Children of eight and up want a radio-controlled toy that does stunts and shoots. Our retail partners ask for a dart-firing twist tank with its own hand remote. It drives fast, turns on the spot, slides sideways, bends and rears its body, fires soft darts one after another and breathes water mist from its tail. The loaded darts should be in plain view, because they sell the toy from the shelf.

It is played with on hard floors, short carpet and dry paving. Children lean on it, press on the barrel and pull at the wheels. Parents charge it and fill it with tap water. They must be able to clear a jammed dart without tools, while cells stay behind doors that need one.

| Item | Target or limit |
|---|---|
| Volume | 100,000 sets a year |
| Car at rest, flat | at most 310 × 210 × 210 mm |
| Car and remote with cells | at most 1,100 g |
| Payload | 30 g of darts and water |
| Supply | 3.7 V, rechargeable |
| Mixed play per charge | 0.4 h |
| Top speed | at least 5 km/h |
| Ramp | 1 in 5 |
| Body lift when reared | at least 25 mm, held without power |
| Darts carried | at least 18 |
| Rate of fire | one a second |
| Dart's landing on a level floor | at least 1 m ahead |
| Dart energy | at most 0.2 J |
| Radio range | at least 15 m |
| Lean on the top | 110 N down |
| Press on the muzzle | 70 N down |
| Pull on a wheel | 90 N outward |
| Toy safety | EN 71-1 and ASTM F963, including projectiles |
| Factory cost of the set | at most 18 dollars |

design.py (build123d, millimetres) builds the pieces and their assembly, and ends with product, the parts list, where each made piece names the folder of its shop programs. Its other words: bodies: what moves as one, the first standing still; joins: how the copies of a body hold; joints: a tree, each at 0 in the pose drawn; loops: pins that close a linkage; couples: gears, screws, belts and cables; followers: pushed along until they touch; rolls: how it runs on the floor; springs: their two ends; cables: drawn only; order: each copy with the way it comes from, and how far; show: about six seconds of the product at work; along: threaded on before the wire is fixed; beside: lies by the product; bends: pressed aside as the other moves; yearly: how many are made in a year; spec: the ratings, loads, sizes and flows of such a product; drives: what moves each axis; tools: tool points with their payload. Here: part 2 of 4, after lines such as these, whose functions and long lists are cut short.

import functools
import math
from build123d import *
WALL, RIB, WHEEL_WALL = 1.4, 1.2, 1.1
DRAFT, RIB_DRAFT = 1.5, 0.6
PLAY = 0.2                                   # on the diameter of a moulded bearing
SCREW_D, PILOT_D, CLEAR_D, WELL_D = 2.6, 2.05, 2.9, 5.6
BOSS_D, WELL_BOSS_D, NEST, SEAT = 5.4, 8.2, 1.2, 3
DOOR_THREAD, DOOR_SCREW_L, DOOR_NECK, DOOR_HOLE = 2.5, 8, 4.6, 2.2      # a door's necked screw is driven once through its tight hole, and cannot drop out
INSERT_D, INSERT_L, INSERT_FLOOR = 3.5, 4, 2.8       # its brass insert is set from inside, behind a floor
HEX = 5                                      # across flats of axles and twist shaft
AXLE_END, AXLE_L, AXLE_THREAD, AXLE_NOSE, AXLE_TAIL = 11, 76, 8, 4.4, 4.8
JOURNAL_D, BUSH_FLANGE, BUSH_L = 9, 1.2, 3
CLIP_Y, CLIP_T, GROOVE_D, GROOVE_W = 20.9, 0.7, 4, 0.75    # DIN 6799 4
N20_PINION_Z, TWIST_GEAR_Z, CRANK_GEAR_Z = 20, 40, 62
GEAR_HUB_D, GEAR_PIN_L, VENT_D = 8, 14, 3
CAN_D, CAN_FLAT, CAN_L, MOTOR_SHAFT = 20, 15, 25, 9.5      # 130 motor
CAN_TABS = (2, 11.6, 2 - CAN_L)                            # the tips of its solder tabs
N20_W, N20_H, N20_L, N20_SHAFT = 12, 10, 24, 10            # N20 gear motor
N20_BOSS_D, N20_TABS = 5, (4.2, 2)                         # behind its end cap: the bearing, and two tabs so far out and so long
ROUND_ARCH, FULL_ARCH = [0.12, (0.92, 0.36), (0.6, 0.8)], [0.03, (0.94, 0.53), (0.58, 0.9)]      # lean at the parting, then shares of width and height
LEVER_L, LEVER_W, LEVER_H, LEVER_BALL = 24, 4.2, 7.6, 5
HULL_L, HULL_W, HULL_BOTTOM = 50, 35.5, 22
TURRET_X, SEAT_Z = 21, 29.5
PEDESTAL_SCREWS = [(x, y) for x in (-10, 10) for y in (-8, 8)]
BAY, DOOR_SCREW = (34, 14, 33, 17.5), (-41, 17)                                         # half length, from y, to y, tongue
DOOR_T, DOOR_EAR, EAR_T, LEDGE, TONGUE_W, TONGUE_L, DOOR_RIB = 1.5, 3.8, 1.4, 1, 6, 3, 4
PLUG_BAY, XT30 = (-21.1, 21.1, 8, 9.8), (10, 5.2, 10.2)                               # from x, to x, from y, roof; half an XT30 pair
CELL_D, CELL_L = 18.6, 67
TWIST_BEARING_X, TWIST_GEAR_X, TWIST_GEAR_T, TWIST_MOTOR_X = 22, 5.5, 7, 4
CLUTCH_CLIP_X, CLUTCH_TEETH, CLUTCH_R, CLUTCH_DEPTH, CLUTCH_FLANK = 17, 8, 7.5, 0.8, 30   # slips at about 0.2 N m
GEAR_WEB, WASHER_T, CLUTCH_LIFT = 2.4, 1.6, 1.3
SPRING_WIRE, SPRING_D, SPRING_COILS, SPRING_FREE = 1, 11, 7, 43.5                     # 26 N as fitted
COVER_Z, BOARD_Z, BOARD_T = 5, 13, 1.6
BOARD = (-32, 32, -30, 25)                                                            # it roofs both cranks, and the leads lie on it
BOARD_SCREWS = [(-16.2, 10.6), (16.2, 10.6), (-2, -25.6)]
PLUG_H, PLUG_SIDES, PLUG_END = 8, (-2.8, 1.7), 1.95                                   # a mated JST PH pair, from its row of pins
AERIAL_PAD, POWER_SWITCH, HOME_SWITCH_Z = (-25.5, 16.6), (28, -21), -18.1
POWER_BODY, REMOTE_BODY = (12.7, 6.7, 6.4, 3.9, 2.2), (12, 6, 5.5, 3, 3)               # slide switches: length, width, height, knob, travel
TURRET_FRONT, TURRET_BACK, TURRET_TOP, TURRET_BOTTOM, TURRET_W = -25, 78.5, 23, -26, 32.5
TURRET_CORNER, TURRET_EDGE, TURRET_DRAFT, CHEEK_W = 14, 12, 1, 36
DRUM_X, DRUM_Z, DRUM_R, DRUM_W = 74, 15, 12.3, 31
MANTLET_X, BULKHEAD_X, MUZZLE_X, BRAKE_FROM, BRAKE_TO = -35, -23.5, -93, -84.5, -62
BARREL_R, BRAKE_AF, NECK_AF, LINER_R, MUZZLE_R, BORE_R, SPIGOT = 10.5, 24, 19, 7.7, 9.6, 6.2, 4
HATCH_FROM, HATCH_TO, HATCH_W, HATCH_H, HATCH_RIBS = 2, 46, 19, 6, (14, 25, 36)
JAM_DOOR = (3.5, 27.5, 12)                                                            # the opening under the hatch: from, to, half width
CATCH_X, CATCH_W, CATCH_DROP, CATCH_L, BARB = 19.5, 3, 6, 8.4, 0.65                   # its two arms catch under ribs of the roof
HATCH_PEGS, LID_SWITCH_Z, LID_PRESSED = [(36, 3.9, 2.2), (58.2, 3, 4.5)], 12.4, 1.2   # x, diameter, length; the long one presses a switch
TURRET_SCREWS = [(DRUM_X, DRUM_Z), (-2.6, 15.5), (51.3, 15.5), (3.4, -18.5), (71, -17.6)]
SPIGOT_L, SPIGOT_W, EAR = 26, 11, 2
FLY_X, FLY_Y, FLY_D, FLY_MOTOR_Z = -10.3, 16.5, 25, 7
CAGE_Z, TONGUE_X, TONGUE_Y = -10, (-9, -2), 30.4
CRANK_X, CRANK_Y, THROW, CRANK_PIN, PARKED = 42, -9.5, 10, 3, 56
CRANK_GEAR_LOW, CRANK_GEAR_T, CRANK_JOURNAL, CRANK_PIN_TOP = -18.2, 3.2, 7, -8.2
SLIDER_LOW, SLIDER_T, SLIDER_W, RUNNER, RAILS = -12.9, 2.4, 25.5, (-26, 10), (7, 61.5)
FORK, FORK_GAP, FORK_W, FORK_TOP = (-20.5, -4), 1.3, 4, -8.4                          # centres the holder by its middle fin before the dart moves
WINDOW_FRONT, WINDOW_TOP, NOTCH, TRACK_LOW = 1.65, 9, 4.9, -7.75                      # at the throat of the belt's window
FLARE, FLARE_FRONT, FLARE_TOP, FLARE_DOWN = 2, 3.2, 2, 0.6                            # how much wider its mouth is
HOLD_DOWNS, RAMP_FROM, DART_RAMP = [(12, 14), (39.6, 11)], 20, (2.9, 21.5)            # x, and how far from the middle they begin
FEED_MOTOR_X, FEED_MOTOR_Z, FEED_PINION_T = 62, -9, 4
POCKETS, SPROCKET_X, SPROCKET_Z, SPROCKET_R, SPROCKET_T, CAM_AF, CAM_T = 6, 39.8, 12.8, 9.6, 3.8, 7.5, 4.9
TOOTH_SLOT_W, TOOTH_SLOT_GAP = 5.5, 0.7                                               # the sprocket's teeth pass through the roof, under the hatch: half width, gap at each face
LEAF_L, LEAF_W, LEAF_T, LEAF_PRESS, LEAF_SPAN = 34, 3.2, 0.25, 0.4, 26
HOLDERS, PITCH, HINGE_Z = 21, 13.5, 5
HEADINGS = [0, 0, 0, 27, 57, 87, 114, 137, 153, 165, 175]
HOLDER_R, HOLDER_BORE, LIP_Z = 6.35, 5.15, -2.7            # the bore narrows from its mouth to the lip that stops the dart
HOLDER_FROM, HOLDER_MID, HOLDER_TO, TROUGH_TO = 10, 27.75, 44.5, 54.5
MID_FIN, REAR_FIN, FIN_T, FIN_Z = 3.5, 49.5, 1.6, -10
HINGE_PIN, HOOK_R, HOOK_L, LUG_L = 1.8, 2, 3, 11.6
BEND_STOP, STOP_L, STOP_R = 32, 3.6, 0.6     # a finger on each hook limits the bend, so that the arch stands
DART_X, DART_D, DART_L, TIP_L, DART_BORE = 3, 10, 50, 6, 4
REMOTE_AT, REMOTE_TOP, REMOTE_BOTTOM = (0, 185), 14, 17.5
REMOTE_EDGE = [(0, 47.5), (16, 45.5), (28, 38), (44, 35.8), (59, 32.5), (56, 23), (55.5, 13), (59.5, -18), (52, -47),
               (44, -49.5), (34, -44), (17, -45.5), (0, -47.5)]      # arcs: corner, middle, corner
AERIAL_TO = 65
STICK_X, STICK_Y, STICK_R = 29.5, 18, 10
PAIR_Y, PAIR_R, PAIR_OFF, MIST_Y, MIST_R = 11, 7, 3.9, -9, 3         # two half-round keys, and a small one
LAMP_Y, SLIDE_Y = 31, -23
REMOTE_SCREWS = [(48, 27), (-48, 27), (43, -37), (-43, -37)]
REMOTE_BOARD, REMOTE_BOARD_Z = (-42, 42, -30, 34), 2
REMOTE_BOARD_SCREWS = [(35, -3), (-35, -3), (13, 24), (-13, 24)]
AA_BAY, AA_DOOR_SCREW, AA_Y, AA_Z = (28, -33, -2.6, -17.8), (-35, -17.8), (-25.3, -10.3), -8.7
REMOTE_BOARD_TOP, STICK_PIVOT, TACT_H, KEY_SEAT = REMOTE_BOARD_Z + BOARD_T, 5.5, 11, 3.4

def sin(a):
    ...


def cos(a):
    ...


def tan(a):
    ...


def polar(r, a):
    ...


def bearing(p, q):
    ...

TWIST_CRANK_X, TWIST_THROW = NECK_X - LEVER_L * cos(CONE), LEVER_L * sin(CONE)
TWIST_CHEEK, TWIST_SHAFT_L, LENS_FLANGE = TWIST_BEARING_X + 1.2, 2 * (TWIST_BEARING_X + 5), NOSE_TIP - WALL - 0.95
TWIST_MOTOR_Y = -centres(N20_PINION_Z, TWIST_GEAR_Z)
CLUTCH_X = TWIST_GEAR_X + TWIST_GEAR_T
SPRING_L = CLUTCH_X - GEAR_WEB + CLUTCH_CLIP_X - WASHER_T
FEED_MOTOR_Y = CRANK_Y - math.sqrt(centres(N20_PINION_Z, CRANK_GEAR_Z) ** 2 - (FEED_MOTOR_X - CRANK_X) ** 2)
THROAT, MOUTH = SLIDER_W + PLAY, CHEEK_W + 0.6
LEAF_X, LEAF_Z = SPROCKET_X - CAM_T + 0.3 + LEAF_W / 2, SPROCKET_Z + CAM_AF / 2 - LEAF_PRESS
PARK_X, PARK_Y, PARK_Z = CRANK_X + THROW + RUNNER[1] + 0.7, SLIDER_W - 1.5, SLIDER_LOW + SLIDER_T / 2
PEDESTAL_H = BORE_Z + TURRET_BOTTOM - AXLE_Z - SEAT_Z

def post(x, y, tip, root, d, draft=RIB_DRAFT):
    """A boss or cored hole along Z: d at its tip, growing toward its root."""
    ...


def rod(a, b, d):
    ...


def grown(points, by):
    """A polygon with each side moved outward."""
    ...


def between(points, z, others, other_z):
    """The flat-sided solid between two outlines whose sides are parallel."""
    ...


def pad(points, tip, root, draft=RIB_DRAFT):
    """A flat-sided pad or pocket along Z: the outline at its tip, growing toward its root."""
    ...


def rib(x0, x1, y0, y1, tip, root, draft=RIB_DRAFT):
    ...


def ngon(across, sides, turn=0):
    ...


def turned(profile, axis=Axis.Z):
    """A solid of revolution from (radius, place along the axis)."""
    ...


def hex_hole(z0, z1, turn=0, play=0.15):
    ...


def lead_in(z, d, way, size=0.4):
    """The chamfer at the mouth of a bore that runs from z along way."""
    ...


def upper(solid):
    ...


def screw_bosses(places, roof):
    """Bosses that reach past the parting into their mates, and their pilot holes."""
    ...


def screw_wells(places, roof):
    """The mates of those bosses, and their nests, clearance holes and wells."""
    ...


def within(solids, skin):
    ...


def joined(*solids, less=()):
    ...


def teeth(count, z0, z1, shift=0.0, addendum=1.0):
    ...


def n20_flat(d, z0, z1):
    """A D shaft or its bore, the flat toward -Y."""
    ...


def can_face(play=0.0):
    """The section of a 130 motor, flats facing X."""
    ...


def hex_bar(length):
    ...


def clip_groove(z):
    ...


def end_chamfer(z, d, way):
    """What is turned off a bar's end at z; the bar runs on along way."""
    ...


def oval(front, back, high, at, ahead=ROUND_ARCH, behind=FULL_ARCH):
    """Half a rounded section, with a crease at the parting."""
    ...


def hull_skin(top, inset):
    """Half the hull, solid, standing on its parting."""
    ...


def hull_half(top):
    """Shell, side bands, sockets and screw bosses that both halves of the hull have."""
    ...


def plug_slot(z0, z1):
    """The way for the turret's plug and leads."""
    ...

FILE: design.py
def bay_parts(bay, screw, floor):
    """A cell bay that opens through the floor: its block with the boss for the door screw's insert, and what is cored out of it."""
    (half, y0, y1, tongue), (x, y), seat, ear, out = bay, screw, floor - DOOR_T, floor - DOOR_EAR, floor + 6
    insert = ear - INSERT_FLOOR
    block = [rib(-half - LEDGE - RIB, half + LEDGE + RIB, y0 - RIB, y1 + RIB, 0, out), post(x, y, ear - RIB, out, WELL_BOSS_D + 2.8), post(x, y, insert - INSERT_L, out, 2 * INSERT_D + PLAY)]
    rooms = [rib(-half, half, y0, y1, RIB, out), rib(-half - LEDGE, half + LEDGE, y0 - 0.25, y1 + 0.25, seat, out, 0.5), post(x, y, ear, out, WELL_BOSS_D + 0.4),
             rib(x, -half, y - 2.8, y + 2.8, seat, out), post(x, y, ear, insert, CLEAR_D, 0), post(x, y, insert, insert - INSERT_L, INSERT_D - 0.04, 0),
             rib(half - 0.5, half + 2 * TONGUE_L, tongue - TONGUE_W / 2 - 0.4, tongue + TONGUE_W / 2 + 0.4, floor - WALL, -1)]      # for the door's tongue
    return block, rooms


def door(bay, screw, floor, ribs, lobes=()):
    """A bay's door in its place, outside down: an ear for the screw at one end, a tongue at the other, and ribs (from x, at y) that keep it from being sprung out."""
    (half, y0, y1, tongue), (x, y), seat, ear = bay, screw, floor - DOOR_T, floor - DOOR_EAR
    mid, end = (y0 + y1) / 2, half + LEDGE - 0.2
    with BuildPart() as lid:
        add([rib(-end, end, y0 - 0.05, y1 + 0.05, floor, seat), post(x, y, ear, floor, WELL_BOSS_D - 0.2), rib(x, -half + 1, y - 2.6, y + 2.6, floor, seat), *lobes])
        add(rib(half - 3, half + LEDGE + TONGUE_L, tongue - TONGUE_W / 2, tongue + TONGUE_W / 2, seat - RIB, seat, 0))
        add([rib(start, half - 2, at - RIB / 2, at + RIB / 2, seat - DOOR_RIB, seat) for start, at in ribs])
        add([post(x, y, 0, floor, DOOR_HOLE, 0), post(x, y, ear + EAR_T, floor + 1, WELL_D)], mode=Mode.SUBTRACT)
        add([rib(at, at + 1.2, mid - 5, mid + 5, floor - 0.4, floor + 1) for at in (-half + 5, -half + 8, -half + 11)], mode=Mode.SUBTRACT)      # grip
        mirror(about=Plane.XY, mode=Mode.REPLACE)
    return lid.part


def make_hull_bottom():
    roof, floor = 32, HULL_BOTTOM - WALL
    x_face, x_tail, y = TWIST_MOTOR_X + 0.1, TWIST_MOTOR_X - N20_L - 0.1, TWIST_MOTOR_Y
    sx, sy = POWER_SWITCH
    block, rooms = bay_parts(BAY, DOOR_SCREW, HULL_BOTTOM)      # for an 18650 cell
    x0, x1, y0, ceiling = PLUG_BAY
    block += [rib(x0 - RIB, x1 + RIB, y0 - RIB, BAY[1], ceiling - RIB, roof)]
    rooms += [rib(x0, x1, y0, BAY[1] + 1, ceiling, roof), rib(x0 - 0.25, x1 + 0.25, y0 - 0.25, BAY[1] + 1, HULL_BOTTOM - DOOR_T, roof, 0.5),
              rib(x1 - 1, x1 + 3, y0 + 1.2, y0 + 4.2, floor - 1.2, -1)]      # way for the socket's leads
    half_w, half_l = POWER_BODY[1] / 2 + 0.05, POWER_BODY[0] / 2 + 0.05
    fittings = [*block, *[rib(s * TWIST_BEARING_X - 0.9, s * TWIST_BEARING_X + 0.9, -6.5, BAY[1], 0, roof) for s in (1, -1)],
                *[rib(x - RIB / 2, x + RIB / 2, y - 9, y + 7.6, 0, roof) for x in (-16, -2)],
                rib(x_face, x_face + RIB, y - 5, y + 3.5, 2.6, roof), rib(x_tail - RIB, x_tail, y - 5, y + 5, 2.6, roof),
                *[post(*at, -COVER_Z, roof, BOSS_D) for at in BOARD_SCREWS],
                rib(sx - half_w - RIB, sx + half_w + RIB, sy - half_l - RIB, sy + half_l + RIB, floor - 3, roof),
                rib(TWIST_CRANK_X - 3.8, TWIST_CRANK_X + 3.8, -5.3, 5.3, -HOME_SWITCH_Z - 2, roof)]
    seats = [rod((-30, 0, 0), (30, 0, 0), GEAR_HUB_D + PLAY), rib(-18, 0, y - N20_W / 2 - 0.02, y + N20_W / 2 + 0.02, N20_H / 2, -1),
             *[post(*at, -COVER_Z, 3, PILOT_D, 0) for at in BOARD_SCREWS],
             rib(sx - half_w, sx + half_w, sy - half_l, sy + half_l, floor, floor - 4), rib(sx - 2.3, sx + 2.3, sy - 3.5, sy + 3.5, floor - 1, roof, 0),
             rib(TWIST_CRANK_X - 2.53, TWIST_CRANK_X + 2.53, -4.03, 4.03, -HOME_SWITCH_Z, -HOME_SWITCH_Z - 3)]
    with BuildPart() as shell:
        add(hull_half(False))
        add(within(fittings, hull_skin(False, WALL / 2) + Solid.make_box(60, 60, 8, Plane((-30, -30, -8)))))
        add(seats, mode=Mode.SUBTRACT)
        add(rooms, mode=Mode.SUBTRACT)
        mirror(about=Plane.XY, mode=Mode.REPLACE)
    return shell.part


def make_battery_door():
    x0, x1, y0, ceiling = PLUG_BAY
    ribs = [(-14, BAY[1] + 0.9), (1 - BAY[0], BAY[2] - 0.9)]      # the cell's leads cross ahead of the short one
    return door(BAY, DOOR_SCREW, HULL_BOTTOM, ribs, [rib(x0, x1, y0 - 0.05, BAY[1] + 1, HULL_BOTTOM, HULL_BOTTOM - DOOR_T)])


def make_twist_cover():
    """Caps the shaft's bearings, holds the gear motor down and carries the board."""
    end = TWIST_BEARING_X + 1
    with BuildPart() as cover:
        add(rib(-end, end, -29, 14, COVER_Z + WALL, COVER_Z))
        add([rib(s * TWIST_BEARING_X - 0.9, s * TWIST_BEARING_X + 0.9, -6.5, 6.5, 0, COVER_Z) for s in (1, -1)])
        add([post(*at, BOARD_Z, COVER_Z + 1, BOSS_D) for at in BOARD_SCREWS])
        add([post(*at, COVER_Z, BOARD_Z, CLEAR_D) for at in BOARD_SCREWS], mode=Mode.SUBTRACT)
        add(rod((-30, 0, 0), (30, 0, 0), GEAR_HUB_D + PLAY), mode=Mode.SUBTRACT)
        add([rib(TWIST_GEAR_X - CLUTCH_LIFT, CLUTCH_X + 0.5, -20, 10, 0, 9, 0), rib(-CLUTCH_CLIP_X - 0.6, CLUTCH_X + 3.1, -6.1, 6.1, 0, 9, 0)], mode=Mode.SUBTRACT)
    return cover.part


def clutch_teeth(r0, r1, high):
    """Radial ridges that stand on z = 0 and would come to an edge at the clutch's depth."""
    foot, top = CLUTCH_DEPTH / tan(CLUTCH_FLANK), (CLUTCH_DEPTH - high) / tan(CLUTCH_FLANK)
    ridge = Plane.YZ * pad([(-foot, 0), (foot, 0), *([(top, high), (-top, high)] if top else [(0, high)])], r0, r1, 0)
    return [ridge.rotate(Axis.Z, 360 * k / CLUTCH_TEETH) for k in range(CLUTCH_TEETH)]


def make_twist_gear():
    """Free on the shaft: the spring in its recess presses its grooves onto the clutch dog."""
    with BuildPart() as gear:
        add(teeth(TWIST_GEAR_Z, 0, TWIST_GEAR_T))
        add(turned([(4.1, TWIST_GEAR_T), (4.3, GEAR_WEB), (7.4, GEAR_WEB), (7.7, TWIST_GEAR_T)]), mode=Mode.SUBTRACT)
        add([post(0, 0, 0, TWIST_GEAR_T, HEX + 1, 0), *clutch_teeth(4.8, CLUTCH_R + 0.1, CLUTCH_DEPTH)], mode=Mode.SUBTRACT)
    return gear.part


def make_clutch_dog():
    """Keyed by the shaft's hexagon and backed by a clip. A finger in the neck, or a knock on a wheel, lifts the gear off its ridges."""
    back = CLUTCH_X - CLUTCH_CLIP_X
    with BuildPart() as dog:
        add([post(0, 0, -2, 0, 2 * CLUTCH_R), post(0, 0, back, -1, JOURNAL_D), *clutch_teeth(5, CLUTCH_R - 0.2, CLUTCH_DEPTH - 0.1)])
        add([hex_hole(back, 0, play=0.1), lead_in(0, HEX + 0.4, -1)], mode=Mode.SUBTRACT)
    return dog.part


def make_clutch_spring():
    with BuildPart() as spring:
        with BuildSketch():
            Circle(SPRING_D / 2)
            Circle(SPRING_D / 2 - SPRING_WIRE, mode=Mode.SUBTRACT)
        extrude(amount=SPRING_L)
    return spring.part


def make_twist_crank():
    """Z runs outward along the shaft from the hull's middle; the socket lies on +X. The socket's end presses the home switch when
    the car is flat, the tail when it is raised. Both cranks are pressed home in one nest, on a pin in each socket."""
    cheek, end, floor = TWIST_CHEEK, TWIST_CRANK_X + 1.6, TWIST_SHAFT_L / 2
    with BuildPart() as crank:
        with BuildSketch(Plane.XY.offset(cheek)):
            SlotCenterToCenter(2 * TWIST_THROW, 8)
        extrude(amount=end - cheek, taper=RIB_DRAFT)
        add(post(0, 0, cheek, cheek - 2.8, GEAR_HUB_D, 0))
        add([hex_hole(0, floor, play=-0.06), lead_in(cheek - 2.8, HEX + 0.2, 1), post(0, 0, floor, end, VENT_D, 0), post(0, 0, floor + RIB, end, 4.8)], mode=Mode.SUBTRACT)
        add(post(TWIST_THROW, 0, TWIST_CRANK_X - LEVER_BALL / 2 - 0.3, end, LEVER_BALL + PLAY), mode=Mode.SUBTRACT)
        add(rib(-TWIST_THROW - 1.8, -4.4, -2, 2, cheek + 2, end), mode=Mode.SUBTRACT)      # too narrow for the ball
    return crank.part


def make_twist_shaft():
    with BuildPart() as shaft:
        add(hex_bar(TWIST_SHAFT_L))
        add([clip_groove(TWIST_SHAFT_L / 2 + x) for x in (CLUTCH_CLIP_X, -CLUTCH_CLIP_X - GROOVE_W)], mode=Mode.SUBTRACT)
        add([end_chamfer(0, AXLE_NOSE, 1), end_chamfer(TWIST_SHAFT_L, AXLE_NOSE, -1)], mode=Mode.SUBTRACT)
    return shaft.part


def make_pedestal():
    """The turret's floor slides under its two ears; a screw from the hull stands under each end of an ear."""
    top, under = PEDESTAL_H, PEDESTAL_H + WALL + 0.25
    crown = under + EAR
    with BuildPart() as pedestal:
        add(turned([(0, 0), (21.8, 0), (21.5, 0.8), (18.6, top), (0, top)]))
        add(within([rib(-7, -5, -25, 25, top, 0, DRAFT)], turned([(0, 0), (22.4, 0), (21.6, top - 0.6), (21, top), (0, top)])))      # gussets
        add(turned([(0, 0), (20.2, 0), (17.9, top - RIB), (0, top - RIB)]), mode=Mode.SUBTRACT)
        add([post(x, y, tip, top - 0.5, BOSS_D) for x, y in PEDESTAL_SCREWS for tip in (-NEST, crown)])
        for s in (1, -1):
            add(rib(-9, 9, s * (SPIGOT_W - EAR), s * (SPIGOT_W - 0.5), crown, top))
            add([rib(-SPIGOT_L / 2, SPIGOT_L / 2, s * (SPIGOT_W - EAR + 0.4), s * SPIGOT_W, crown, top, 0), rib(-SPIGOT_L / 2, SPIGOT_L / 2, s * SPIGOT_W, s * (SPIGOT_W + EAR), crown, under, 0)])
        add([post(x, y, crown - WALL, -NEST, PILOT_D - 0.14) for x, y in PEDESTAL_SCREWS], mode=Mode.SUBTRACT)
        add([rib(-6.5, 6.5, -6.5, 6.5, 0, top + 1, 0), plug_slot(0, top + 1)], mode=Mode.SUBTRACT)
    return pedestal.part


# ======================================================================= turret: the shells have y up and z outward

def side_outline(x0, x1, y0, y1, radius, at):
    with BuildSketch(Plane.XY.offset(at)) as outline:
        with Locations(((x0 + x1) / 2, (y0 + y1) / 2)):
            RectangleRounded(x1 - x0, y1 - y0, radius)
    return outline.sketch


def turret_outline(inset):
    return side_outline(TURRET_FRONT + inset, TURRET_BACK - inset, TURRET_BOTTOM + inset, TURRET_TOP - inset, TURRET_CORNER - inset, 0)


@functools.cache
def turret_skin(inset):
    """Half the turret, solid, standing on its parting."""
    e, r = 1.2 * inset, DRUM_R - inset
    with BuildPart() as skin:
        extrude(turret_outline(inset), amount=TURRET_W - inset, taper=TURRET_DRAFT)
        fillet(skin.faces().sort_by(Axis.Z)[-1].edges(), TURRET_EDGE - inset)
        loft([side_outline(-19 + e, 72 - e, -20.5 + e, 17.5 - e, 12 - e, 27), side_outline(-12 + e / 2, 65 - e / 2, -15 + e / 2, 12.5 - e / 2, 7.5 - e / 2, CHEEK_W - inset)], ruled=True)
        add(turned([(0, 0), (r, 0), (r - 0.5, DRUM_W - 6 - inset), (r - 2.4, DRUM_W - 4 - inset), (r - 2.8, DRUM_W - 1 - inset), (r - 4, DRUM_W - inset), (0, DRUM_W - inset)]).moved(Pos(DRUM_X, DRUM_Z, 0)))
        add(upper(turned([(0, MANTLET_X - 0.5 + inset), (13 - inset, MANTLET_X + inset), (14.2 - inset, MANTLET_X + 1 + inset), (17.4 - inset, -26), (18.6 - inset, -19), (0, -19)], Axis.X)))
        bezel = [(18.2, 20.5, Plane((inset - 28.5, 0, 0), x_dir=(0, 1, 0), z_dir=(1, 0, -tan(DRAFT)))), (19.6, 24, Plane.YZ.offset(-18.5))]
        add(Solid.make_loft([oval(high - inset, inset - high, wide - inset, at, FULL_ARCH) for high, wide, at in bezel], ruled=True))
    return skin.part


def window(share, deeper=0.0):
    """The belt's way, with notches for the holders' fins: share is 0 at its throat and 1 at its flared mouth."""
    flare, drop = share * FLARE, share * FLARE_DOWN
    front, top, sill, low = WINDOW_FRONT - share * FLARE_FRONT, WINDOW_TOP + share * FLARE_TOP, -HOLDER_R - drop, FIN_Z - 0.3 - drop - deeper
    a, fin, back = NOTCH / 2 + flare, REAR_FIN - 0.3 - flare, TROUGH_TO + 0.3 + flare
    return [(front, top), (front, sill), (HOLDER_MID - a, sill), (HOLDER_MID - a, low), (HOLDER_MID + a, low), (HOLDER_MID + a, sill), (fin, sill), (fin, low), (back, low), (back, top)]


def across(points, x0, x1):
    """A prism along X from points (y, z)."""
    return Plane.YZ * pad(points, x0, x1, 0)


def along_height(points, y0, y1):
    """A prism along Y from points (x, z)."""
    return Plane.XZ * pad(points, -y0, -y1, 0)


def feed_ways(left, roof):
    """The belt's track and the pusher's rails, which are greased.."""
    low, top, guide, fin = SLIDER_LOW - 0.2, SLIDER_LOW + SLIDER_T + 0.25, SLIDER_W - 3, NOTCH / 2 - 0.4
    lands = [(HOLDER_FROM + 2, HOLDER_MID - fin), (HOLDER_MID + fin, REAR_FIN)]
    rear_rail = rib(TROUGH_TO + 0.1, TROUGH_TO + 2.1, -7.5, -3, 5.2, roof) - along_height([(54, 4), (56, 4), (54, 12)], -9, -2)
    return [*[rib(x0, x1, TRACK_LOW, -6, 0, roof) for x0, x1 in lands], rear_rail,
            *[rib(x0, x1, top, -7, guide, roof) for x0, x1 in (*lands, (TROUGH_TO, RAILS[1]))],
            rib(*RAILS, low - RIB, low, guide, roof), rib(*RAILS, low - 0.1, low + RIB, THROAT, roof),
            rib(CRANK_X - 3, CRANK_X + 3, CRANK_GEAR_LOW + CRANK_GEAR_T + 0.25, low - 0.35, guide + 0.5 if left else 4, roof)]      # keeps the crank gear down


def belt_ramps(left, roof):
    """Ribs that keep the holders on the track, and on the side where the belt comes in a ramp that pushes a proud dart home.."""
    y, (x, z) = HOLDER_R + 0.25, DART_RAMP
    ribs = [rib(at, at + RIB, 0, 30, tip, roof) & across([(y + 1.5, tip), (y, tip + 3), (y - 0.05, RAMP_FROM), (WINDOW_TOP, THROAT), (WINDOW_TOP + FLARE_TOP, MOUTH), (30, MOUTH), (30, tip)], 0, 60)
            for at, tip in HOLD_DOWNS]
    ramp = along_height([(x, z), (WINDOW_FRONT, THROAT), (WINDOW_FRONT - RIB, THROAT), (x - RIB, z)], -6, 6) & rib(-5, 5, -5, 5, z, THROAT)
    return ribs + [ramp] * left


def leaf_seat(left, roof):
    """A ledge, and the slot in it for the detent leaf. The left slot holds the leaf upright."""
    ceiling, z, w = LEAF_Z + LEAF_T, LEAF_SPAN / 2, LEAF_W / 2 + 0.1
    ledge = [rib(SPROCKET_X - CAM_T - 1, HOLD_DOWNS[1][0] + 0.5, ceiling - 2.3, ceiling + RIB, z, roof)]
    if not left:
        ledge += [rib(LEAF_X - 0.7, LEAF_X + 0.7, 0, 30, z - 3.5, roof) & across([(ceiling + 2.2, z - 3.5), (ceiling, z), (ceiling, roof), (30, roof), (30, z - 3.5)], 0, 60)]
    end, mouth = ([(LEAF_X - a, y), (LEAF_X + a, y), (LEAF_X + a, ceiling), (LEAF_X - a, ceiling)] for a, y in ((w, ceiling - 0.45), (w + (0.05 if left else 0.6), ceiling - 1.2)))
    return ledge, between(end, LEAF_L / 2 + 0.1, mouth, z)


def turret_trim(left):
    """Window frame, straps and front ridge, shoulder rail, and the band, sleeve and rings of the drum."""
    (x0, top), (x1, low) = window(1)[0], window(1)[-2]
    frame = pad(grown([(x0, top), (x0, low), (x1, low), (x1, top)], RIB), MOUTH - 0.1, CHEEK_W - 0.5, 15)
    with BuildPart() as straps:
        extrude(turret_outline(-0.7), amount=7.5, taper=DRAFT)
        add(rib(-14, 62, -40, 40, 9, -1), mode=Mode.SUBTRACT)
    with BuildPart() as ridge:
        extrude(turret_outline(-1.4), amount=2.4, taper=DRAFT)
        add(rib(-40, -9.6, 15, 40, 9, -1), mode=Mode.INTERSECT)
    drum = [turned([(0, 0), (DRUM_R + 0.9, 0), (DRUM_R + 0.85, 3), (DRUM_R + 0.4, 3.3), (DRUM_R + 0.15, 19), (0, 19)]),
            *[turned([(r, DRUM_W - 0.5), (r + 1.8, DRUM_W - 0.5), (r + 1.6, DRUM_W + 0.6), (r + 0.2, DRUM_W + 0.6)]) for r in ((2, 5.6) if left else (5.6,))]]
    return [frame, straps.part, ridge.part, rib(-6, 58, 19.7, 21, 29.2, 22), *[solid.moved(Pos(DRUM_X, DRUM_Z, 0)) for solid in drum]]


def turret_half(left):
    roof, guide, ear = 40, SLIDER_W - 3, SPIGOT_W + EAR + 0.25
    bosses, holes = (screw_bosses if left else screw_wells)(TURRET_SCREWS, roof)
    meet = -CRANK_Y if left else CRANK_Y      # where the two ribs of the crank gear's bearing meet
    journals = (SPROCKET_X - CAM_T - 0.5 - WALL, SPROCKET_X + SPROCKET_T + 0.5)
    ledge, leaf_slot = leaf_seat(left, roof)
    fittings = [*bosses, *feed_ways(left, roof), *ledge, between(grown(window(0, 0.5), RIB), THROAT, grown(window(1, 0.5), RIB), MOUTH),
                # bearings of the sprocket and the crank gear, a rib behind the hatch's opening, and one for its catch
                *[rib(x, x + WALL, 8, 30, 0, roof) for x in journals], rib(CRANK_X - 6, CRANK_X + 6, CRANK_GEAR_LOW - 2.9, CRANK_GEAR_LOW - 0.19, meet, roof),
                rib(JAM_DOOR[1] - 0.2, JAM_DOOR[1] + WALL, 17, 30, 0, roof), rib(CATCH_X - WALL / 2, CATCH_X + WALL / 2, TURRET_TOP - CATCH_DROP, 30, JAM_DOOR[2] - 0.5, roof),
                # bulkhead round the liner's end, and frames that carry the floor to the pedestal's ears
                rib(BULKHEAD_X - WALL, BULKHEAD_X, -21, 21, 0, roof), rib(9.1, 10.5, TURRET_BOTTOM, SLIDER_LOW - 0.8, ear, roof),
                *[rib(x, x + 2, TURRET_BOTTOM, z, tip, roof) for x in (27, 31.6) for z, tip in ((CRANK_GEAR_LOW - 0.7, ear), (SLIDER_LOW - 0.8, guide + 1.5))],
                # socket for the cage's tongue
                rib(TONGUE_X[0] - 1.6, TONGUE_X[1] + 2.6, CAGE_Z - 1.6, CAGE_Z + 3.6, TONGUE_Y - 2.4, roof)]
    seats = [rod((journals[0] - 1, SPROCKET_Z, 0), (journals[1] + 2, SPROCKET_Z, 0), 4 + PLAY), rod((CRANK_X, -23, meet), (CRANK_X, -17, meet), CRANK_JOURNAL + PLAY), leaf_slot,
             rib(TONGUE_X[0] - 0.05, TONGUE_X[1] + 0.05, CAGE_Z - 0.03, CAGE_Z + 2.03, TONGUE_Y + 0.05, TONGUE_Y - 3, 0),
             rib(TONGUE_X[0] + 0.8, TONGUE_X[1] - 0.8, CAGE_Z + 0.1, CAGE_Z + 1.9, CHEEK_W - 1.8, TONGUE_Y),
             Plane.YZ * pad(ngon(NECK_AF + 0.15, 8, 22.5), MANTLET_X - 2, MANTLET_X + 3, 0), rod((BULKHEAD_X - 2, 0, 0), (BULKHEAD_X + 1, 0, 0), 2 * LINER_R + 0.3),
             rib(TURRET_X - SPIGOT_L / 2 - 0.05, TURRET_X + SPIGOT_L / 2 + 0.05, TURRET_BOTTOM - 1, TURRET_BOTTOM + 2, SPIGOT_W + 0.1, -1),
             rib(SPROCKET_X - TOOTH_SLOT_GAP, SPROCKET_X + SPROCKET_T + TOOTH_SLOT_GAP, TURRET_TOP - 3, TURRET_TOP + 2, TOOTH_SLOT_W, -1),
             rib(*JAM_DOOR[:2], TURRET_TOP - CATCH_L, TURRET_TOP + 2, JAM_DOOR[2], -1), *[rod((x, TURRET_TOP - 3, 0), (x, TURRET_TOP + 2, 0), d + 0.3) for x, d, length in HATCH_PEGS]]
    x, y, z = FEED_MOTOR_X, FEED_MOTOR_Z, -FEED_MOTOR_Y
    if left:
        cores = [rib(x - N20_H / 2 + 0.3, x + N20_H / 2 - 0.3, y + y0, y + y1, roof, z - 4) for y0, y1 in ((0.3, 7), (8.6, 15.4), (17, N20_L - 0.3))]
        cradle = joined(rib(x - N20_H / 2 - RIB, x + N20_H / 2 + RIB, y - RIB, y + N20_L + RIB, z - 3, roof), less=cores)
        tie = rib(1.6, 6, -1.6, 1.6, 0.2, roof).rotate(Axis.Z, -40).moved(Pos(*TURRET_SCREWS[-1], 0))      # from the corner's boss to the wall
        fittings += [cradle, tie]
        seats += [rib(x - N20_H / 2 - 0.02, x + N20_H / 2 + 0.02, y - 0.02, y + N20_L + 0.02, z + N20_W / 2, z - 4), rod((x, y - 3, z), (x, y + 1, z), 4.4), rib(x - 2.2, x + 2.2, y - 3, y + 1, z, z - 4, 0),
                  rib(x - N20_BOSS_D / 2 - 0.3, x + N20_BOSS_D / 2 + 0.3, y + N20_L - 1, y + N20_L + 2, z + N20_W / 2, z - 4)]      # for the motor's rear bearing and tabs
    else:
        lid, shelf = HATCH_PEGS[1][0], LID_SWITCH_Z - RIB
        fittings += [rib(x - RIB / 2, x + RIB / 2, 6, LID_SWITCH_Z - 0.1, N20_W / 2 - z, roof), rib(PARK_X + 0.3, PARK_X + 6.6, PARK_Z - 4.1, PARK_Z + 4.1, PARK_Y - 2, roof),
                     rib(x - 4, x - 0.4, CRANK_GEAR_LOW - 2.3, CRANK_GEAR_LOW - 0.9, 2.8 - z, roof),      # keeps the feed pinion on its shaft
                     # shelf and stop for the hatch's switch, tied to the screw's boss
                     *[rib(lid - 3.4, x, shelf, z1, tip, roof) for z1, tip in ((LID_SWITCH_Z - 0.08, -4), (LID_SWITCH_Z + 1, 4.03))], rib(TURRET_SCREWS[2][0], lid - 2.7, shelf, TURRET_SCREWS[2][1], 0.2, roof)]
        seats += [rib(PARK_X - 1, PARK_X + 5.03, PARK_Z - 2.53, PARK_Z + 2.53, PARK_Y + 4, PARK_Y - 3)]
    with BuildPart() as half:
        add(turret_skin(0))
        add(turret_trim(left))
        add(turret_skin(WALL), mode=Mode.SUBTRACT)
        room = turret_skin(WALL / 2) + Solid.make_box(100, 46, 12, Plane((-20, -24, -12)))
        add(within(fittings, room))
        add([pad(window(0), THROAT, -1, 0.55), between(window(0), THROAT, window(1), MOUTH)], mode=Mode.SUBTRACT)
        add(within(belt_ramps(left, roof), turret_skin(WALL / 2)))
        add(seats + holes, mode=Mode.SUBTRACT)
        if not left:
            mirror(about=Plane.XY, mode=Mode.REPLACE)
    return half.part


def make_turret_left():
    return turret_half(True)


def make_turret_right():
    return turret_half(False)


def hatch_skin(inset):
    def outline(back, z):
        return side_outline(HATCH_FROM + back, HATCH_TO - back, back - HATCH_W, HATCH_W - back, 11 - back / 2, z)

    with BuildPart() as skin:
        loft([outline(1.4 * inset, 0), outline(4.5 + inset / 2, HATCH_H - 1.2 - inset)], ruled=True)
        add(rib(-8.5 + inset, HATCH_FROM + 3 - inset, inset - 7, 7 - inset, HATCH_H + 1.5 - inset, 0, 5))
        if not inset:
            add(rib(HATCH_TO - 3, 60, -8, 8, 2.4, 0, 5))      # solid tail
            loft([outline(6, HATCH_H - 1.4), outline(8.5, HATCH_H + 0.2)], ruled=True)
    return skin.part

def make_hatch():
    """The jam door. Two barbed arms hold it in the roof and let go at a firm pull; off it, a switch stops the flywheels."""
    fall, edge = -HATCH_W * tan(TURRET_DRAFT), JAM_DOOR[2]      # the turret's roof falls away from its seam
    roof = across([(0, 0), (HATCH_W, fall), (HATCH_W, -2), (-HATCH_W, -2), (-HATCH_W, fall)], HATCH_FROM, HATCH_TO)
    arm = [(edge - 1.2, HATCH_H - 1.9), (edge + BARB + 0.05, HATCH_H - 1.9), (edge + BARB, 0), (edge - 0.05, 0), (edge - 0.05, -CATCH_DROP), (edge + BARB, -CATCH_DROP - 0.45),
           (edge + BARB, -CATCH_DROP - 0.8), (edge - 0.3, -CATCH_L), (edge - 0.95, -CATCH_L)]
    with BuildPart() as hatch:
        add(hatch_skin(0))
        add(hatch_skin(WALL), mode=Mode.SUBTRACT)
        add([rib(-10, -2, -3, 3, HATCH_H + 1.1, HATCH_H + 2), across([(3.8, -1), (3.6, 3), (2.6, 4.5), (1, 5.2), (-1, 5.2), (-2.6, 4.5), (-3.6, 3), (-3.8, -1)], -10, -6)], mode=Mode.SUBTRACT)      # sight and its arch
        add([post(x, 0, -length, HATCH_H - 1.6 if x < HATCH_TO else 1, d) for x, d, length in HATCH_PEGS])
        add(rib(HATCH_FROM + 4.5, HATCH_TO - 4.5, -0.7, 0.7, 0, HATCH_H - 1.9))      # these ribs carry a hand's weight onto the turret
        add(within([rib(x - WALL / 2, x + WALL / 2, -HATCH_W, HATCH_W, -0.4, HATCH_H) - roof for x in HATCH_RIBS], hatch_skin(WALL / 2) + rib(HATCH_FROM, HATCH_TO, 3 - HATCH_W, HATCH_W - 3, -1, 0, 0)))
        add([across([(s * y, z) for y, z in arm], CATCH_X - 2, CATCH_X + 2) & rib(CATCH_X - CATCH_W / 2, CATCH_X + CATCH_W / 2, -15, 15, -CATCH_L - 1, HATCH_H) for s in (1, -1)])
        add(post(HATCH_PEGS[0][0], 0, HATCH_H - 2.6, -HATCH_PEGS[0][2], 1.7), mode=Mode.SUBTRACT)
    return hatch.part


def make_barrel():
    """Along X, with z to the side; its octagonal neck lies in the mantlet's wall."""
    def octagon(across, x0, x1):
        return Plane.YZ * pad(ngon(across, 8, 0), x0, x1, 0)

    inside = MANTLET_X + WALL + 0.05
    with BuildPart() as barrel:
        add(turned([(0, BRAKE_FROM), (BARREL_R, BRAKE_FROM), (BARREL_R, MANTLET_X - 0.45), (0, MANTLET_X - 0.9)], Axis.X))
        brake = [(0, BRAKE_FROM), (11, BRAKE_FROM), (13.2, BRAKE_FROM + 2), (13.2, -79), (12, -78), (12, -76), (13.2, -75), (13.2, -71), (12, -70), (12, -68), (13.2, -67), (13.2, BRAKE_TO - 2), (BARREL_R - 1, BRAKE_TO + 1), (0, BRAKE_TO + 1)]
        add(turned(brake, Axis.X) & octagon(BRAKE_AF - 0.6, BRAKE_FROM, BRAKE_TO + 2))
        add(Plane.YZ * pad(ngon(NECK_AF, 8, 22.5), MANTLET_X - 1.5, inside + 0.5, 0) & turned([(0, -50), (BARREL_R - 0.4, -50), (BARREL_R - 0.4, 0), (0, 0)], Axis.X))
        add(turned([(0, inside - 0.3), (11.4, inside), (11.4, inside + 1.2), (0, inside + 1.2)], Axis.X))
        add(turned([(0, BRAKE_FROM), (LINER_R + 0.85, BRAKE_FROM), (LINER_R + 0.3, inside + 1.2), (0, inside + 1.2)], Axis.X), mode=Mode.SUBTRACT)
        add([post(x, 0, s * 10.6, s * 14, 2.6, 3) for x in (-77, -69) for s in (1, -1)], mode=Mode.SUBTRACT)
    return barrel.part


def make_muzzle():
    """The coloured ring; Z runs back from the barrel's end."""
    ring = MUZZLE_X - BRAKE_FROM
    with BuildPart() as muzzle:
        with BuildSketch(Plane.XZ):
            Polygon((BORE_R + 1.2, ring), (MUZZLE_R - 1, ring), (MUZZLE_R - 0.2, ring + 0.8), (MUZZLE_R, 0), (LINER_R + 0.8, 0), (LINER_R + 0.76, SPIGOT - 0.3), (LINER_R + 0.5, SPIGOT),
                    (BORE_R + 0.9, SPIGOT), align=None)
        revolve(axis=Axis.Z)
    return muzzle.part


def make_liner():
    """The bore that guides the dart from the flywheels, with a lead-in.."""
    end, neck = FLY_X - FLY_D / 2 - 0.5 - BRAKE_FROM, MANTLET_X + WALL + 1.25 - BRAKE_FROM
    with BuildPart() as liner:
        with BuildSketch(Plane.XZ):
            Polygon((BORE_R + 0.7, SPIGOT), (LINER_R + 0.72, SPIGOT), (LINER_R + 0.21, neck), (LINER_R + 0.06, end), (BORE_R + 0.8, end), (BORE_R, end - 3), align=None)
        revolve(axis=Axis.Z)
    return liner.part


# ======================================================================= launcher and feed

def make_cage():
    base = FLY_MOTOR_Z - CAN_L
    with BuildPart() as cage:
        with BuildSketch(Plane.XY.offset(CAGE_Z)):
            with Locations((0, FLY_Y), (0, -FLY_Y)):
                add(can_face(2 * WALL))
        extrude(amount=base - RIB - CAGE_Z, taper=RIB_DRAFT)
        with BuildSketch(Plane.XY.offset(CAGE_Z)):
            with Locations((0, FLY_Y), (0, -FLY_Y)):
                add(can_face(2 * WALL))
            Rectangle(15, 2 * FLY_Y)
            with Locations((sum(TONGUE_X) / 2 - FLY_X, 0)):
                Rectangle(TONGUE_X[1] - TONGUE_X[0], 2 * TONGUE_Y)
        extrude(amount=2)
        with BuildSketch(Plane.XY.offset(CAGE_Z + 2)):
            with Locations((0, FLY_Y), (0, -FLY_Y)):
                add(can_face(0.3))      # the cans of two 130 motors are glued in
        extrude(amount=base - CAGE_Z - 2, taper=0.55, mode=Mode.SUBTRACT)
        add([rib(-5.3, 5.3, s * FLY_Y - 5.3, s * FLY_Y + 5.3, base - 2, base + 1, 0) for s in (1, -1)], mode=Mode.SUBTRACT)
        add([rib(-3.6, 3.6, s * (FLY_Y - CAN_TABS[1] - 0.7), s * FLY_Y, base - 2, CAGE_Z + 3) for s in (1, -1)], mode=Mode.SUBTRACT)      # for the motors' tabs and capacitors
    return cage.part


def make_flywheel():
    r, web = FLY_D / 2, FLY_MOTOR_Z + 2.2
    with BuildPart() as flywheel:
        with BuildSketch(Plane.XZ):
            Polygon((r - 1.5, -4.5), (r + 0.05, -4.5), (r - 0.1, web + 0.6), (r - 0.8, web + RIB), (2.6, web + RIB), (2.4, web + 6.3), (0.975, web + 6.3), (0.975, web + 0.3), (1.3, web), (r - 1.65, web), align=None)
        revolve(axis=Axis.Z)
    return flywheel.part


def make_crank_gear():
    """One pin drives the pusher and, at the back of its circle, steps the belt."""
    with BuildPart() as gear:
        add(teeth(CRANK_GEAR_Z, 0, CRANK_GEAR_T))
        add(turned([(0, CRANK_GEAR_T), (0, 1.8), (13, 1.8), (13.3, CRANK_GEAR_T)]), mode=Mode.SUBTRACT)
        add([post(0, 0, 0, -3.4, CRANK_JOURNAL, 0), post(THROW, 0, SLIDER_LOW - 0.2 - CRANK_GEAR_LOW, 1, 4), post(THROW, 0, CRANK_PIN_TOP - CRANK_GEAR_LOW, 1, CRANK_PIN, 0)])
        add(post(0, 0, 0, -3.4, 4), mode=Mode.SUBTRACT)
    return gear.part


def make_pusher():
    """The origin lies on the bore, over the cross slot. Its runners are nearly twice as long as the pin's greatest offset."""
    top, tail, (front, back), lead = SLIDER_LOW + SLIDER_T, 24.6, RUNNER, 1.5
    runner = [(front, SLIDER_W - 3), (back, SLIDER_W - 3), (back, SLIDER_W - 0.6), (back - lead, SLIDER_W), (front + lead, SLIDER_W), (front, SLIDER_W - 0.6)]
    tine = [(FORK[0], FORK_W), (FORK[0], FORK_W - 0.5), (FORK[0] + 3, FORK_GAP), (FORK[1], FORK_GAP), (FORK[1], FORK_W)]
    with BuildPart() as pusher:
        with BuildSketch(Plane.XY.offset(SLIDER_LOW)):
            Rectangle(7.2, 2 * SLIDER_W)
            for s in (1, -1):
                Polygon(*[(x, s * y) for x, y in runner][::s], align=None)
            with Locations((tail / 2, 0)):
                Rectangle(tail, 10.4)
            with Locations((FORK[0] / 2, 0)):
                Rectangle(-FORK[0], 2 * FORK_W)
            with Locations((13.2, 0)):
                Rectangle(19.2, 5, mode=Mode.SUBTRACT)
            with Locations((0, CRANK_Y)):
                SlotCenterToCenter(2 * THROW + 0.6, CRANK_PIN + PLAY, rotation=90, mode=Mode.SUBTRACT)
        extrude(amount=SLIDER_T)
        add([Plane.XZ * pad([(x, top - 0.6), (x, top), (x + way * lead, top)], s * (SLIDER_W - 4), s * (SLIDER_W + 1), 0) for x, way in ((front, 1), (back, -1)) for s in (1, -1)], mode=Mode.SUBTRACT)
        add([across([(s * SLIDER_W, top - 0.5), (s * SLIDER_W, top), (s * (SLIDER_W - 0.5), top)], front, back) for s in (1, -1)], mode=Mode.SUBTRACT)
        add([pad([(x, s * y) for x, y in tine], FORK_TOP, top, 0) for s in (1, -1)])
        add(rib(tail - 1.7, tail - 0.1, -4.6, 4.6, -2, top))
        add(rib(6, tail - 0.2, -1.45, 1.45, 4, -2))
    return pusher.part


def make_sprocket():
    """Rides on top of the belt, close to the crank's pin. Z along its axle from the teeth's rear face; a pocket and a flat of the cam face +Y and -Y."""
    cam, journal = SPROCKET_T + CAM_T, 2.6
    with BuildPart() as sprocket:
        with BuildSketch():
            Circle(SPROCKET_R)
            with PolarLocations(PITCH * POCKETS / (2 * math.pi), POCKETS, 90):
                Circle(HOLDER_R, mode=Mode.SUBTRACT)
        extrude(amount=SPROCKET_T)
        add(pad(ngon(CAM_AF, POCKETS), cam, SPROCKET_T, 0))
        add([post(0, 0, 0, -journal, 4, 0), post(0, 0, cam, cam + journal, 4, 0)])
        with PolarLocations(4.7, POCKETS):
            add(post(0, 0, SPROCKET_T - WALL, -1, 2.6, 2), mode=Mode.SUBTRACT)
        add(post(0, 0, -journal, cam + journal, 1.6), mode=Mode.SUBTRACT)
    return sprocket.part


def make_detent_leaf():
    with BuildPart() as leaf:
        with BuildSketch():
            RectangleRounded(LEAF_W, LEAF_L, 0.5)
        extrude(amount=LEAF_T)
    return leaf.part


# ======================================================================= belt: z along the dart, y toward the inside of the loop

def make_holder():
    def r(z):
        return HOLDER_R - abs(z - HOLDER_MID) * tan(0.65), z

    seat = DART_X + DART_L
    stations = (HOLDER_FROM, HOLDER_MID, TROUGH_TO)
    lug, hinge = (HOLDER_MID - LUG_L / 2, HOLDER_MID + LUG_L / 2), PITCH / 2
    hooks = [(lug[0] - 0.15 - HOOK_L, lug[0] - 0.15), (lug[1] + 0.15, lug[1] + 0.15 + HOOK_L)]
    apart, touch = math.hypot(hinge, HINGE_Z), r(hooks[1][0])[0] + STOP_R
    finger = bearing((hinge, HINGE_Z), (0, 0)) - math.degrees(math.acos((STOP_L ** 2 + apart ** 2 - touch ** 2) / (2 * STOP_L * apart))) - BEND_STOP
    with BuildPart() as holder:
        add(turned([(0, HOLDER_FROM), *map(r, stations), (0, TROUGH_TO)]))
        add(turned([(0, HOLDER_MID - 0.8), (HOLDER_R + 0.25, HOLDER_MID - 0.8), (HOLDER_R + 0.3, HOLDER_MID), (HOLDER_R + 0.25, HOLDER_MID + 0.8), (0, HOLDER_MID + 0.8)]))      # collar
        add(pad([(0, 0), polar(12, -30), (12, 9), (-12, 9), polar(12, 210)], HOLDER_TO, TROUGH_TO + 1, 1), mode=Mode.SUBTRACT)
        for z0, z1 in hooks:
            with BuildSketch(Plane.XY.offset(z0)):
                with Locations((-hinge, HINGE_Z)):
                    Circle(HOOK_R)
                    SlotCenterPoint(polar(STOP_L / 2, finger), polar(STOP_L, finger), 2 * STOP_R)
                Polygon((-4.9, 1), (-3.6, 4.2), (-hinge, HINGE_Z), (-hinge, HINGE_Z - HOOK_R + 0.2), align=None)
                with Locations((-hinge, HINGE_Z)):
                    Circle((HINGE_PIN + PLAY) / 2, mode=Mode.SUBTRACT)
                    Rectangle(HINGE_PIN - 0.3, 3, align=(Align.CENTER, Align.MIN), mode=Mode.SUBTRACT)
            extrude(amount=z1 - z0)
        for z in lug:
            add([post(hinge, HINGE_Z, z, HOLDER_MID, 2.3), pad([(4.9, 2.2), (hinge + 0.4, HINGE_Z - 0.7), (hinge - 0.4, HINGE_Z + 0.7), (3.9, 3.7)], z, HOLDER_MID)])
        add([post(hinge, HINGE_Z, z, lug_end, HINGE_PIN - 0.04) for z, lug_end in zip((hooks[0][0], hooks[1][1]), lug)])
        add([pad([(-2.1, -5.4), (-0.5, FIN_Z), (0.5, FIN_Z), (2.1, -5.4)], HOLDER_MID + s * MID_FIN / 2, HOLDER_MID) for s in (1, -1)])
        add(rib(0.06 - FIN_T / 2, FIN_T / 2 - 0.06, FIN_Z + 0.06, -5.6, TROUGH_TO, REAR_FIN, 0.7))
        add([rib(HOLDER_R - 0.7, HOLDER_R + 0.05, -0.4, 0.4, z, HOLDER_MID).rotate(Axis.Z, a) for z in (HOLDER_FROM + 1, HOLDER_TO) for a in (-50, -130)])
        add([post(0, 0, HOLDER_FROM, seat, 2 * HOLDER_BORE, -0.52), rib(-7, 7, LIP_Z, 7, seat, TROUGH_TO + 1) & post(0, 0, seat, TROUGH_TO + 1, 2 * HOLDER_R + 1, 0)], mode=Mode.SUBTRACT)
    return holder.part


def make_dart_body():
    with BuildPart() as foam:
        with BuildSketch():
            Circle(DART_D / 2)
            Circle(DART_BORE / 2, mode=Mode.SUBTRACT)
        extrude(amount=DART_L - TIP_L)
    return foam.part


def make_dart_tip():
    """A soft, hollow head on a collar; its stem is glued into the foam. Its vent runs on through the foam's bore, so that it neither sucks fast nor seals a throat."""
    r = DART_D / 2
    with BuildPart() as tip:
        with BuildSketch(Plane.XZ):
            Polygon((0.9, 2.1 - TIP_L), (1.6, 2 - TIP_L), (r - 0.8, -TIP_L), (r, -TIP_L), (r, 0.8 - TIP_L), (3.6, -3), (3.6, -2.4), (r - 0.1, -1.2), (r - 0.1, 0), (DART_BORE / 2 - 0.03, 0), (DART_BORE / 2 - 0.08, 4), (1, 4), align=None)
        revolve(axis=Axis.Z)
    return tip.part


def belt_places():
    """Each holder's middle (y, z above the bore) and heading, by its count from the bore: positive toward +y."""
    def walk(headings):
        y, z, out = -PITCH / 2, HINGE_Z, []
        for a in headings:
            out.append((y + PITCH / 2 * cos(a) + HINGE_Z * sin(a), z + PITCH / 2 * sin(a) - HINGE_Z * cos(a), a))
            y, z = y + PITCH * cos(a), z + PITCH * sin(a)
        return out, y

    headings = list(HEADINGS)
    headings[5] = math.degrees(math.acos(cos(headings[5]) - walk(headings)[1] / PITCH))      # closes the loop
    return {s * k: (s * y, z, s * a) for k, (y, z, a) in enumerate(walk(headings)[0]) for s in (1, -1)}


# ======================================================================= remote

def remote_outline(inset, z):
    points = grown(REMOTE_EDGE + [(-x, y) for x, y in reversed(REMOTE_EDGE[1:-1])], -inset)
    ring = [(x, y, z) for x, y in points + points[:1]]
    return Wire([Edge.make_three_point_arc(*ring[k:k + 3]) for k in range(0, len(points), 2)])


@functools.cache
def remote_skin(high, inset):
    tiers = [(0, 0), (0.3, high - 6), (1.6, high - 2.2), (4.2, high)]
    with BuildPart() as skin:
        add(Solid.make_loft([remote_outline(back + inset * f, z - inset * g) for (back, z), f, g in zip(tiers, (1, 1, 0.8, 0.35), (0, 0.2, 0.7, 1))], ruled=True))
        add(upper(turned([(0, 40), (5 - inset, 40), (3 - inset, AERIAL_TO - 2), (2 - inset * 0.8, AERIAL_TO - 0.5 - inset), (0, AERIAL_TO - inset)], Axis.Y)))
    return skin.part


def make_remote_top():
    top, roof = REMOTE_TOP, REMOTE_TOP - WALL / 2
    bosses, pilots = screw_bosses(REMOTE_SCREWS, roof)
    panel = [(0, 41), (14, 37), (14, 8), (36, 3), (27, -22), (24.5, -36), (0, -41)]
    with BuildPart() as shell:
        add(remote_skin(top, 0))
        add(pad(panel + [(-x, y) for x, y in reversed(panel[1:-1])], top + 0.7, top - 0.3, 20))
        for s in (1, -1):
            add(pad([(s * 41, 4), (s * 48, 2), (s * 51, -18), (s * 45, -41), (s * 39, -38), (s * 31, -34), (s * 33, -20)], top + 0.5, top - 0.3, 20))      # grip
            add(turned([(STICK_R + 1.5, top - 0.3), (15.5, top - 0.3), (14.6, top + 2), (13.2, top + 2)]).moved(Pos(s * STICK_X, STICK_Y, 0)))
        add(remote_skin(top, WALL), mode=Mode.SUBTRACT)
        add(bosses)
        holes = [(s * STICK_X, STICK_Y, 11) for s in (1, -1)] + [(0, PAIR_Y, 2 * PAIR_R + 0.5), (0, MIST_Y, 2 * MIST_R + 0.5), (0, LAMP_Y, 5.2)]
        add(pilots + [post(x, y, top - 2, top + 3, d, 0) for x, y, d in holes] + [rib(-3.4, 3.4, SLIDE_Y - 1.8, SLIDE_Y + 1.8, top - 2, top + 3, 0)], mode=Mode.SUBTRACT)
    return shell.part


def make_remote_bottom():
    roof = REMOTE_BOTTOM - WALL / 2
    bosses, wells = screw_wells(REMOTE_SCREWS, REMOTE_BOTTOM + 1)
    block, rooms = bay_parts(AA_BAY, AA_DOOR_SCREW, REMOTE_BOTTOM)      # for two AA cells
    posts = [post(x, y, -REMOTE_BOARD_Z, roof, BOSS_D) for x, y in REMOTE_BOARD_SCREWS]
    slots = [rib(s * (AA_BAY[0] - 1.1), s * AA_BAY[0], y - 1.55, y + 1.55, -1, 2, 0) for s in (1, -1) for y in AA_Y]
    with BuildPart() as shell:
        add(remote_skin(REMOTE_BOTTOM, 0))
        add(remote_skin(REMOTE_BOTTOM, WALL), mode=Mode.SUBTRACT)
        add(within(bosses + block, remote_skin(REMOTE_BOTTOM, WALL / 2)) + posts)
        add(wells + rooms + slots + [post(x, y, -REMOTE_BOARD_Z, 5.5, PILOT_D, 0) for x, y in REMOTE_BOARD_SCREWS], mode=Mode.SUBTRACT)
        mirror(about=Plane.XY, mode=Mode.REPLACE)
    return shell.part


def make_remote_door():
    return door(AA_BAY, AA_DOOR_SCREW, REMOTE_BOTTOM, [(1 - AA_BAY[0], sum(AA_Y) / 2)])


def make_stick_cap():
    """Soft; its bore is 0.3 smaller than the stick."""
    with BuildPart() as cap:
        with BuildSketch(Plane.XZ):
            Polygon((0, 6.6), (6, 6.9), (8.4, 7.8), (STICK_R - 0.5, 7.6), (STICK_R, 6.8), (STICK_R + 0.05, 5.4), (2.9, 5.2), (2.8, 0), (1.8, 0), (1.35, 0.4), (1.35, 4.8), (0, 4.8), align=None)
        revolve(axis=Axis.Z)
    return cap.part


def button(r, stem_y):
    """A cap for the 3.5 mm stem of a tact switch; its flange keeps it under the shell, 0.5 clear of it."""
    with BuildPart() as cap:
        add(turned([(0, 5.6), (r - 1, 5.3), (r - 0.08, 4.4), (r, 0.9), (r + 0.9, 0.9), (r + 0.9, 0), (0, 0)]))
        add(post(0, stem_y, 0, KEY_SEAT, 3.46, 0), mode=Mode.SUBTRACT)
        if stem_y:
            add([rib(-9, 9, -9, 0.2, 0, 6), *[post(s * 4.2, 2.3, KEY_SEAT, 0, 2.2) for s in (1, -1)]], mode=Mode.SUBTRACT)
    return cap.part


def make_half_button():
    return button(PAIR_R, PAIR_OFF)


def make_mist_button():
    return button(MIST_R, 0)


def bare_board(edges, screws):
    x0, x1, y0, y1 = edges
    with BuildPart() as board:
        with BuildSketch():
            with Locations(((x0 + x1) / 2, (y0 + y1) / 2)):
                Rectangle(x1 - x0, y1 - y0)
            with Locations(screws):
                Circle(CLEAR_D / 2, mode=Mode.SUBTRACT)
        extrude(amount=BOARD_T)
    return board.part


def make_main_board():
    return bare_board(BOARD, BOARD_SCREWS)


def make_remote_board():
    return bare_board(REMOTE_BOARD, REMOTE_BOARD_SCREWS)


# ======================================================================= bought parts

def cross_recess(top):
    return [rib(-a, a, -b, b, top - 1.1, top + 0.1, 0) for a, b in ((1.2, 0.3), (0.3, 1.2))]


def make_screw(length):
    return joined(turned([(0, -length), (0.25, -length), (SCREW_D / 2, 2.08 - length), (SCREW_D / 2, 0), (2.45, 0), (2.45, 1.25), (1.65, 2.16), (0, 2.16)]), less=cross_recess(2.16))


def make_hub_screw():
    return joined(turned([(0, -8), (0.95, -8), (1.25, -7.7), (1.25, 0), (2.5, 0), (2.5, 0.94), (1.45, 2.1), (0, 2.1)]), less=cross_recess(2.1))


def make_door_screw():
    shank = [(0, -DOOR_SCREW_L), (0.95, -DOOR_SCREW_L), (DOOR_THREAD / 2, 0.3 - DOOR_SCREW_L), (DOOR_THREAD / 2, -DOOR_NECK), (0.9, -DOOR_NECK), (0.9, 0)]
    return joined(turned([*shank, (2.5, 0), (2.5, 0.94), (1.45, 2.1), (0, 2.1)]), less=cross_recess(2.1))


def make_insert():
    return joined(post(0, 0, 0, -INSERT_L, INSERT_D, 0), less=[post(0, 0, 0, -INSERT_L, DOOR_THREAD, 0)])


def make_washer():
    return joined(post(0, 0, 0, WASHER_T, 12, 0), less=[post(0, 0, 0, WASHER_T, 6.4, 0)])


def make_gear_pin():
    return joined(turned([(0, 0), (0.8, 0), (1, 0.2), (1, GEAR_PIN_L - 0.2), (0.8, GEAR_PIN_L), (0, GEAR_PIN_L)]))


def make_clip():
    return joined(post(0, 0, 0, CLIP_T, 9, 0), less=[post(0, 0, 0, CLIP_T, GROOVE_D, 0), rib(0, 5, -1.65, 1.65, 0, CLIP_T, 0)])


def make_motor():
    x, y, z = CAN_TABS
    tabs = [rib(s * x - 0.15, s * x + 0.15, 9, y, z - 0.75, z + 0.75, 0) for s in (1, -1)]
    return joined(Solid.extrude(can_face(), (0, 0, -CAN_L)), post(0, 0, 0, 1.6, 6, 0), post(0, 0, -CAN_L, -CAN_L - 2, 10, 0), *tabs, less=[post(0, 0, 2, -CAN_L - 1, 2.06, 0)])


def make_motor_rotor():
    return joined(post(0, 0, MOTOR_SHAFT, -CAN_L - 0.9, 2, 0))


def make_gear_motor():
    can = post(0, 0, -9, -N20_L, N20_W, 0) & rib(-9, 9, -N20_H / 2, N20_H / 2, 0, -N20_L, 0)
    rear = [post(0, 0, -N20_L, -N20_L - 1.2, N20_BOSS_D, 0), *[rib(s * N20_TABS[0] - 0.15, s * N20_TABS[0] + 0.15, -0.75, 0.75, -N20_L, -N20_L - N20_TABS[1], 0) for s in (1, -1)]]
    return joined(can, rib(-N20_W / 2, N20_W / 2, -N20_H / 2, N20_H / 2, 0, -9, 0), post(0, 0, 0, 0.7, 4, 0), *rear, less=[post(0, 0, 1, -6, 3.06, 0)])


def make_gear_motor_shaft():
    return joined(post(0, 0, 1, -5.9, 3, 0), n20_flat(3, 1, N20_SHAFT))


def make_battery():
    return joined(turned([(0, 0), (CELL_D / 2 - 0.6, 0), (CELL_D / 2, 0.6), (CELL_D / 2, CELL_L - 0.6), (CELL_D / 2 - 0.6, CELL_L), (0, CELL_L)]))


def make_cell():
    return joined(turned([(0, 0), (6.75, 0), (7.15, 0.5), (7.15, 48.6), (6.75, 49.1), (2.55, 49.1), (2.55, 50.3), (0, 50.3)]))


def make_contact(spring):
    """A plate with a solder tab, and a conical spring or a pip."""
    nose = turned([(0, 0.3), (3.6, 0.3), (2.2, 4.3), (0, 4.3)]) - turned([(0, 0.4), (3, 0.4), (1.7, 3.8), (0, 3.8)]) if spring else turned([(0, 0.3), (2.6, 0.3), (2, 1.4), (0, 1.4)])
    return joined(rib(-4, 4, -5, AA_Z * -1 - RIB, 0, 0.4, 0), rib(-1.5, 1.5, 0, 1 - AA_Z, 0, 0.4, 0), nose)


def make_slide_switch(length, width, height, knob, travel):
    slot = (knob + travel) / 2 + 0.1
    return joined(rib(-length / 2, length / 2, -width / 2, width / 2, 0, height, 0), less=[rib(-slot, slot, -knob / 2 - 0.05, knob / 2 + 0.05, 3, height + 1, 0)])


def make_slide_knob(length, width, height, knob, travel, proud):
    return joined(rib((travel - knob) / 2, (travel + knob) / 2, -knob / 2, knob / 2, 3.05, height + proud, 0))


def make_plug_half():
    """One half of an XT30 pair as it looks when mated."""
    return joined(rib(0, XT30[0], -XT30[1] / 2, XT30[1] / 2, -XT30[2] / 2, XT30[2] / 2, 0))


def make_board_plug(pins):
    """A JST PH header with its plug, as they look when mated; the origin is the middle of its pins, on the board."""
    half = pins - 1 + PLUG_END
    return joined(rib(-half, half, *PLUG_SIDES, 0, 6, 0), rib(0.3 - half, half - 0.3, PLUG_SIDES[0] + 0.4, PLUG_SIDES[1], 6, PLUG_H, 0))


def make_detector():
    return joined(rib(-2.5, 2.5, -4, 4, 0, 5, 0), less=[post(0, 0, 1, 6, 2.46, 0)])
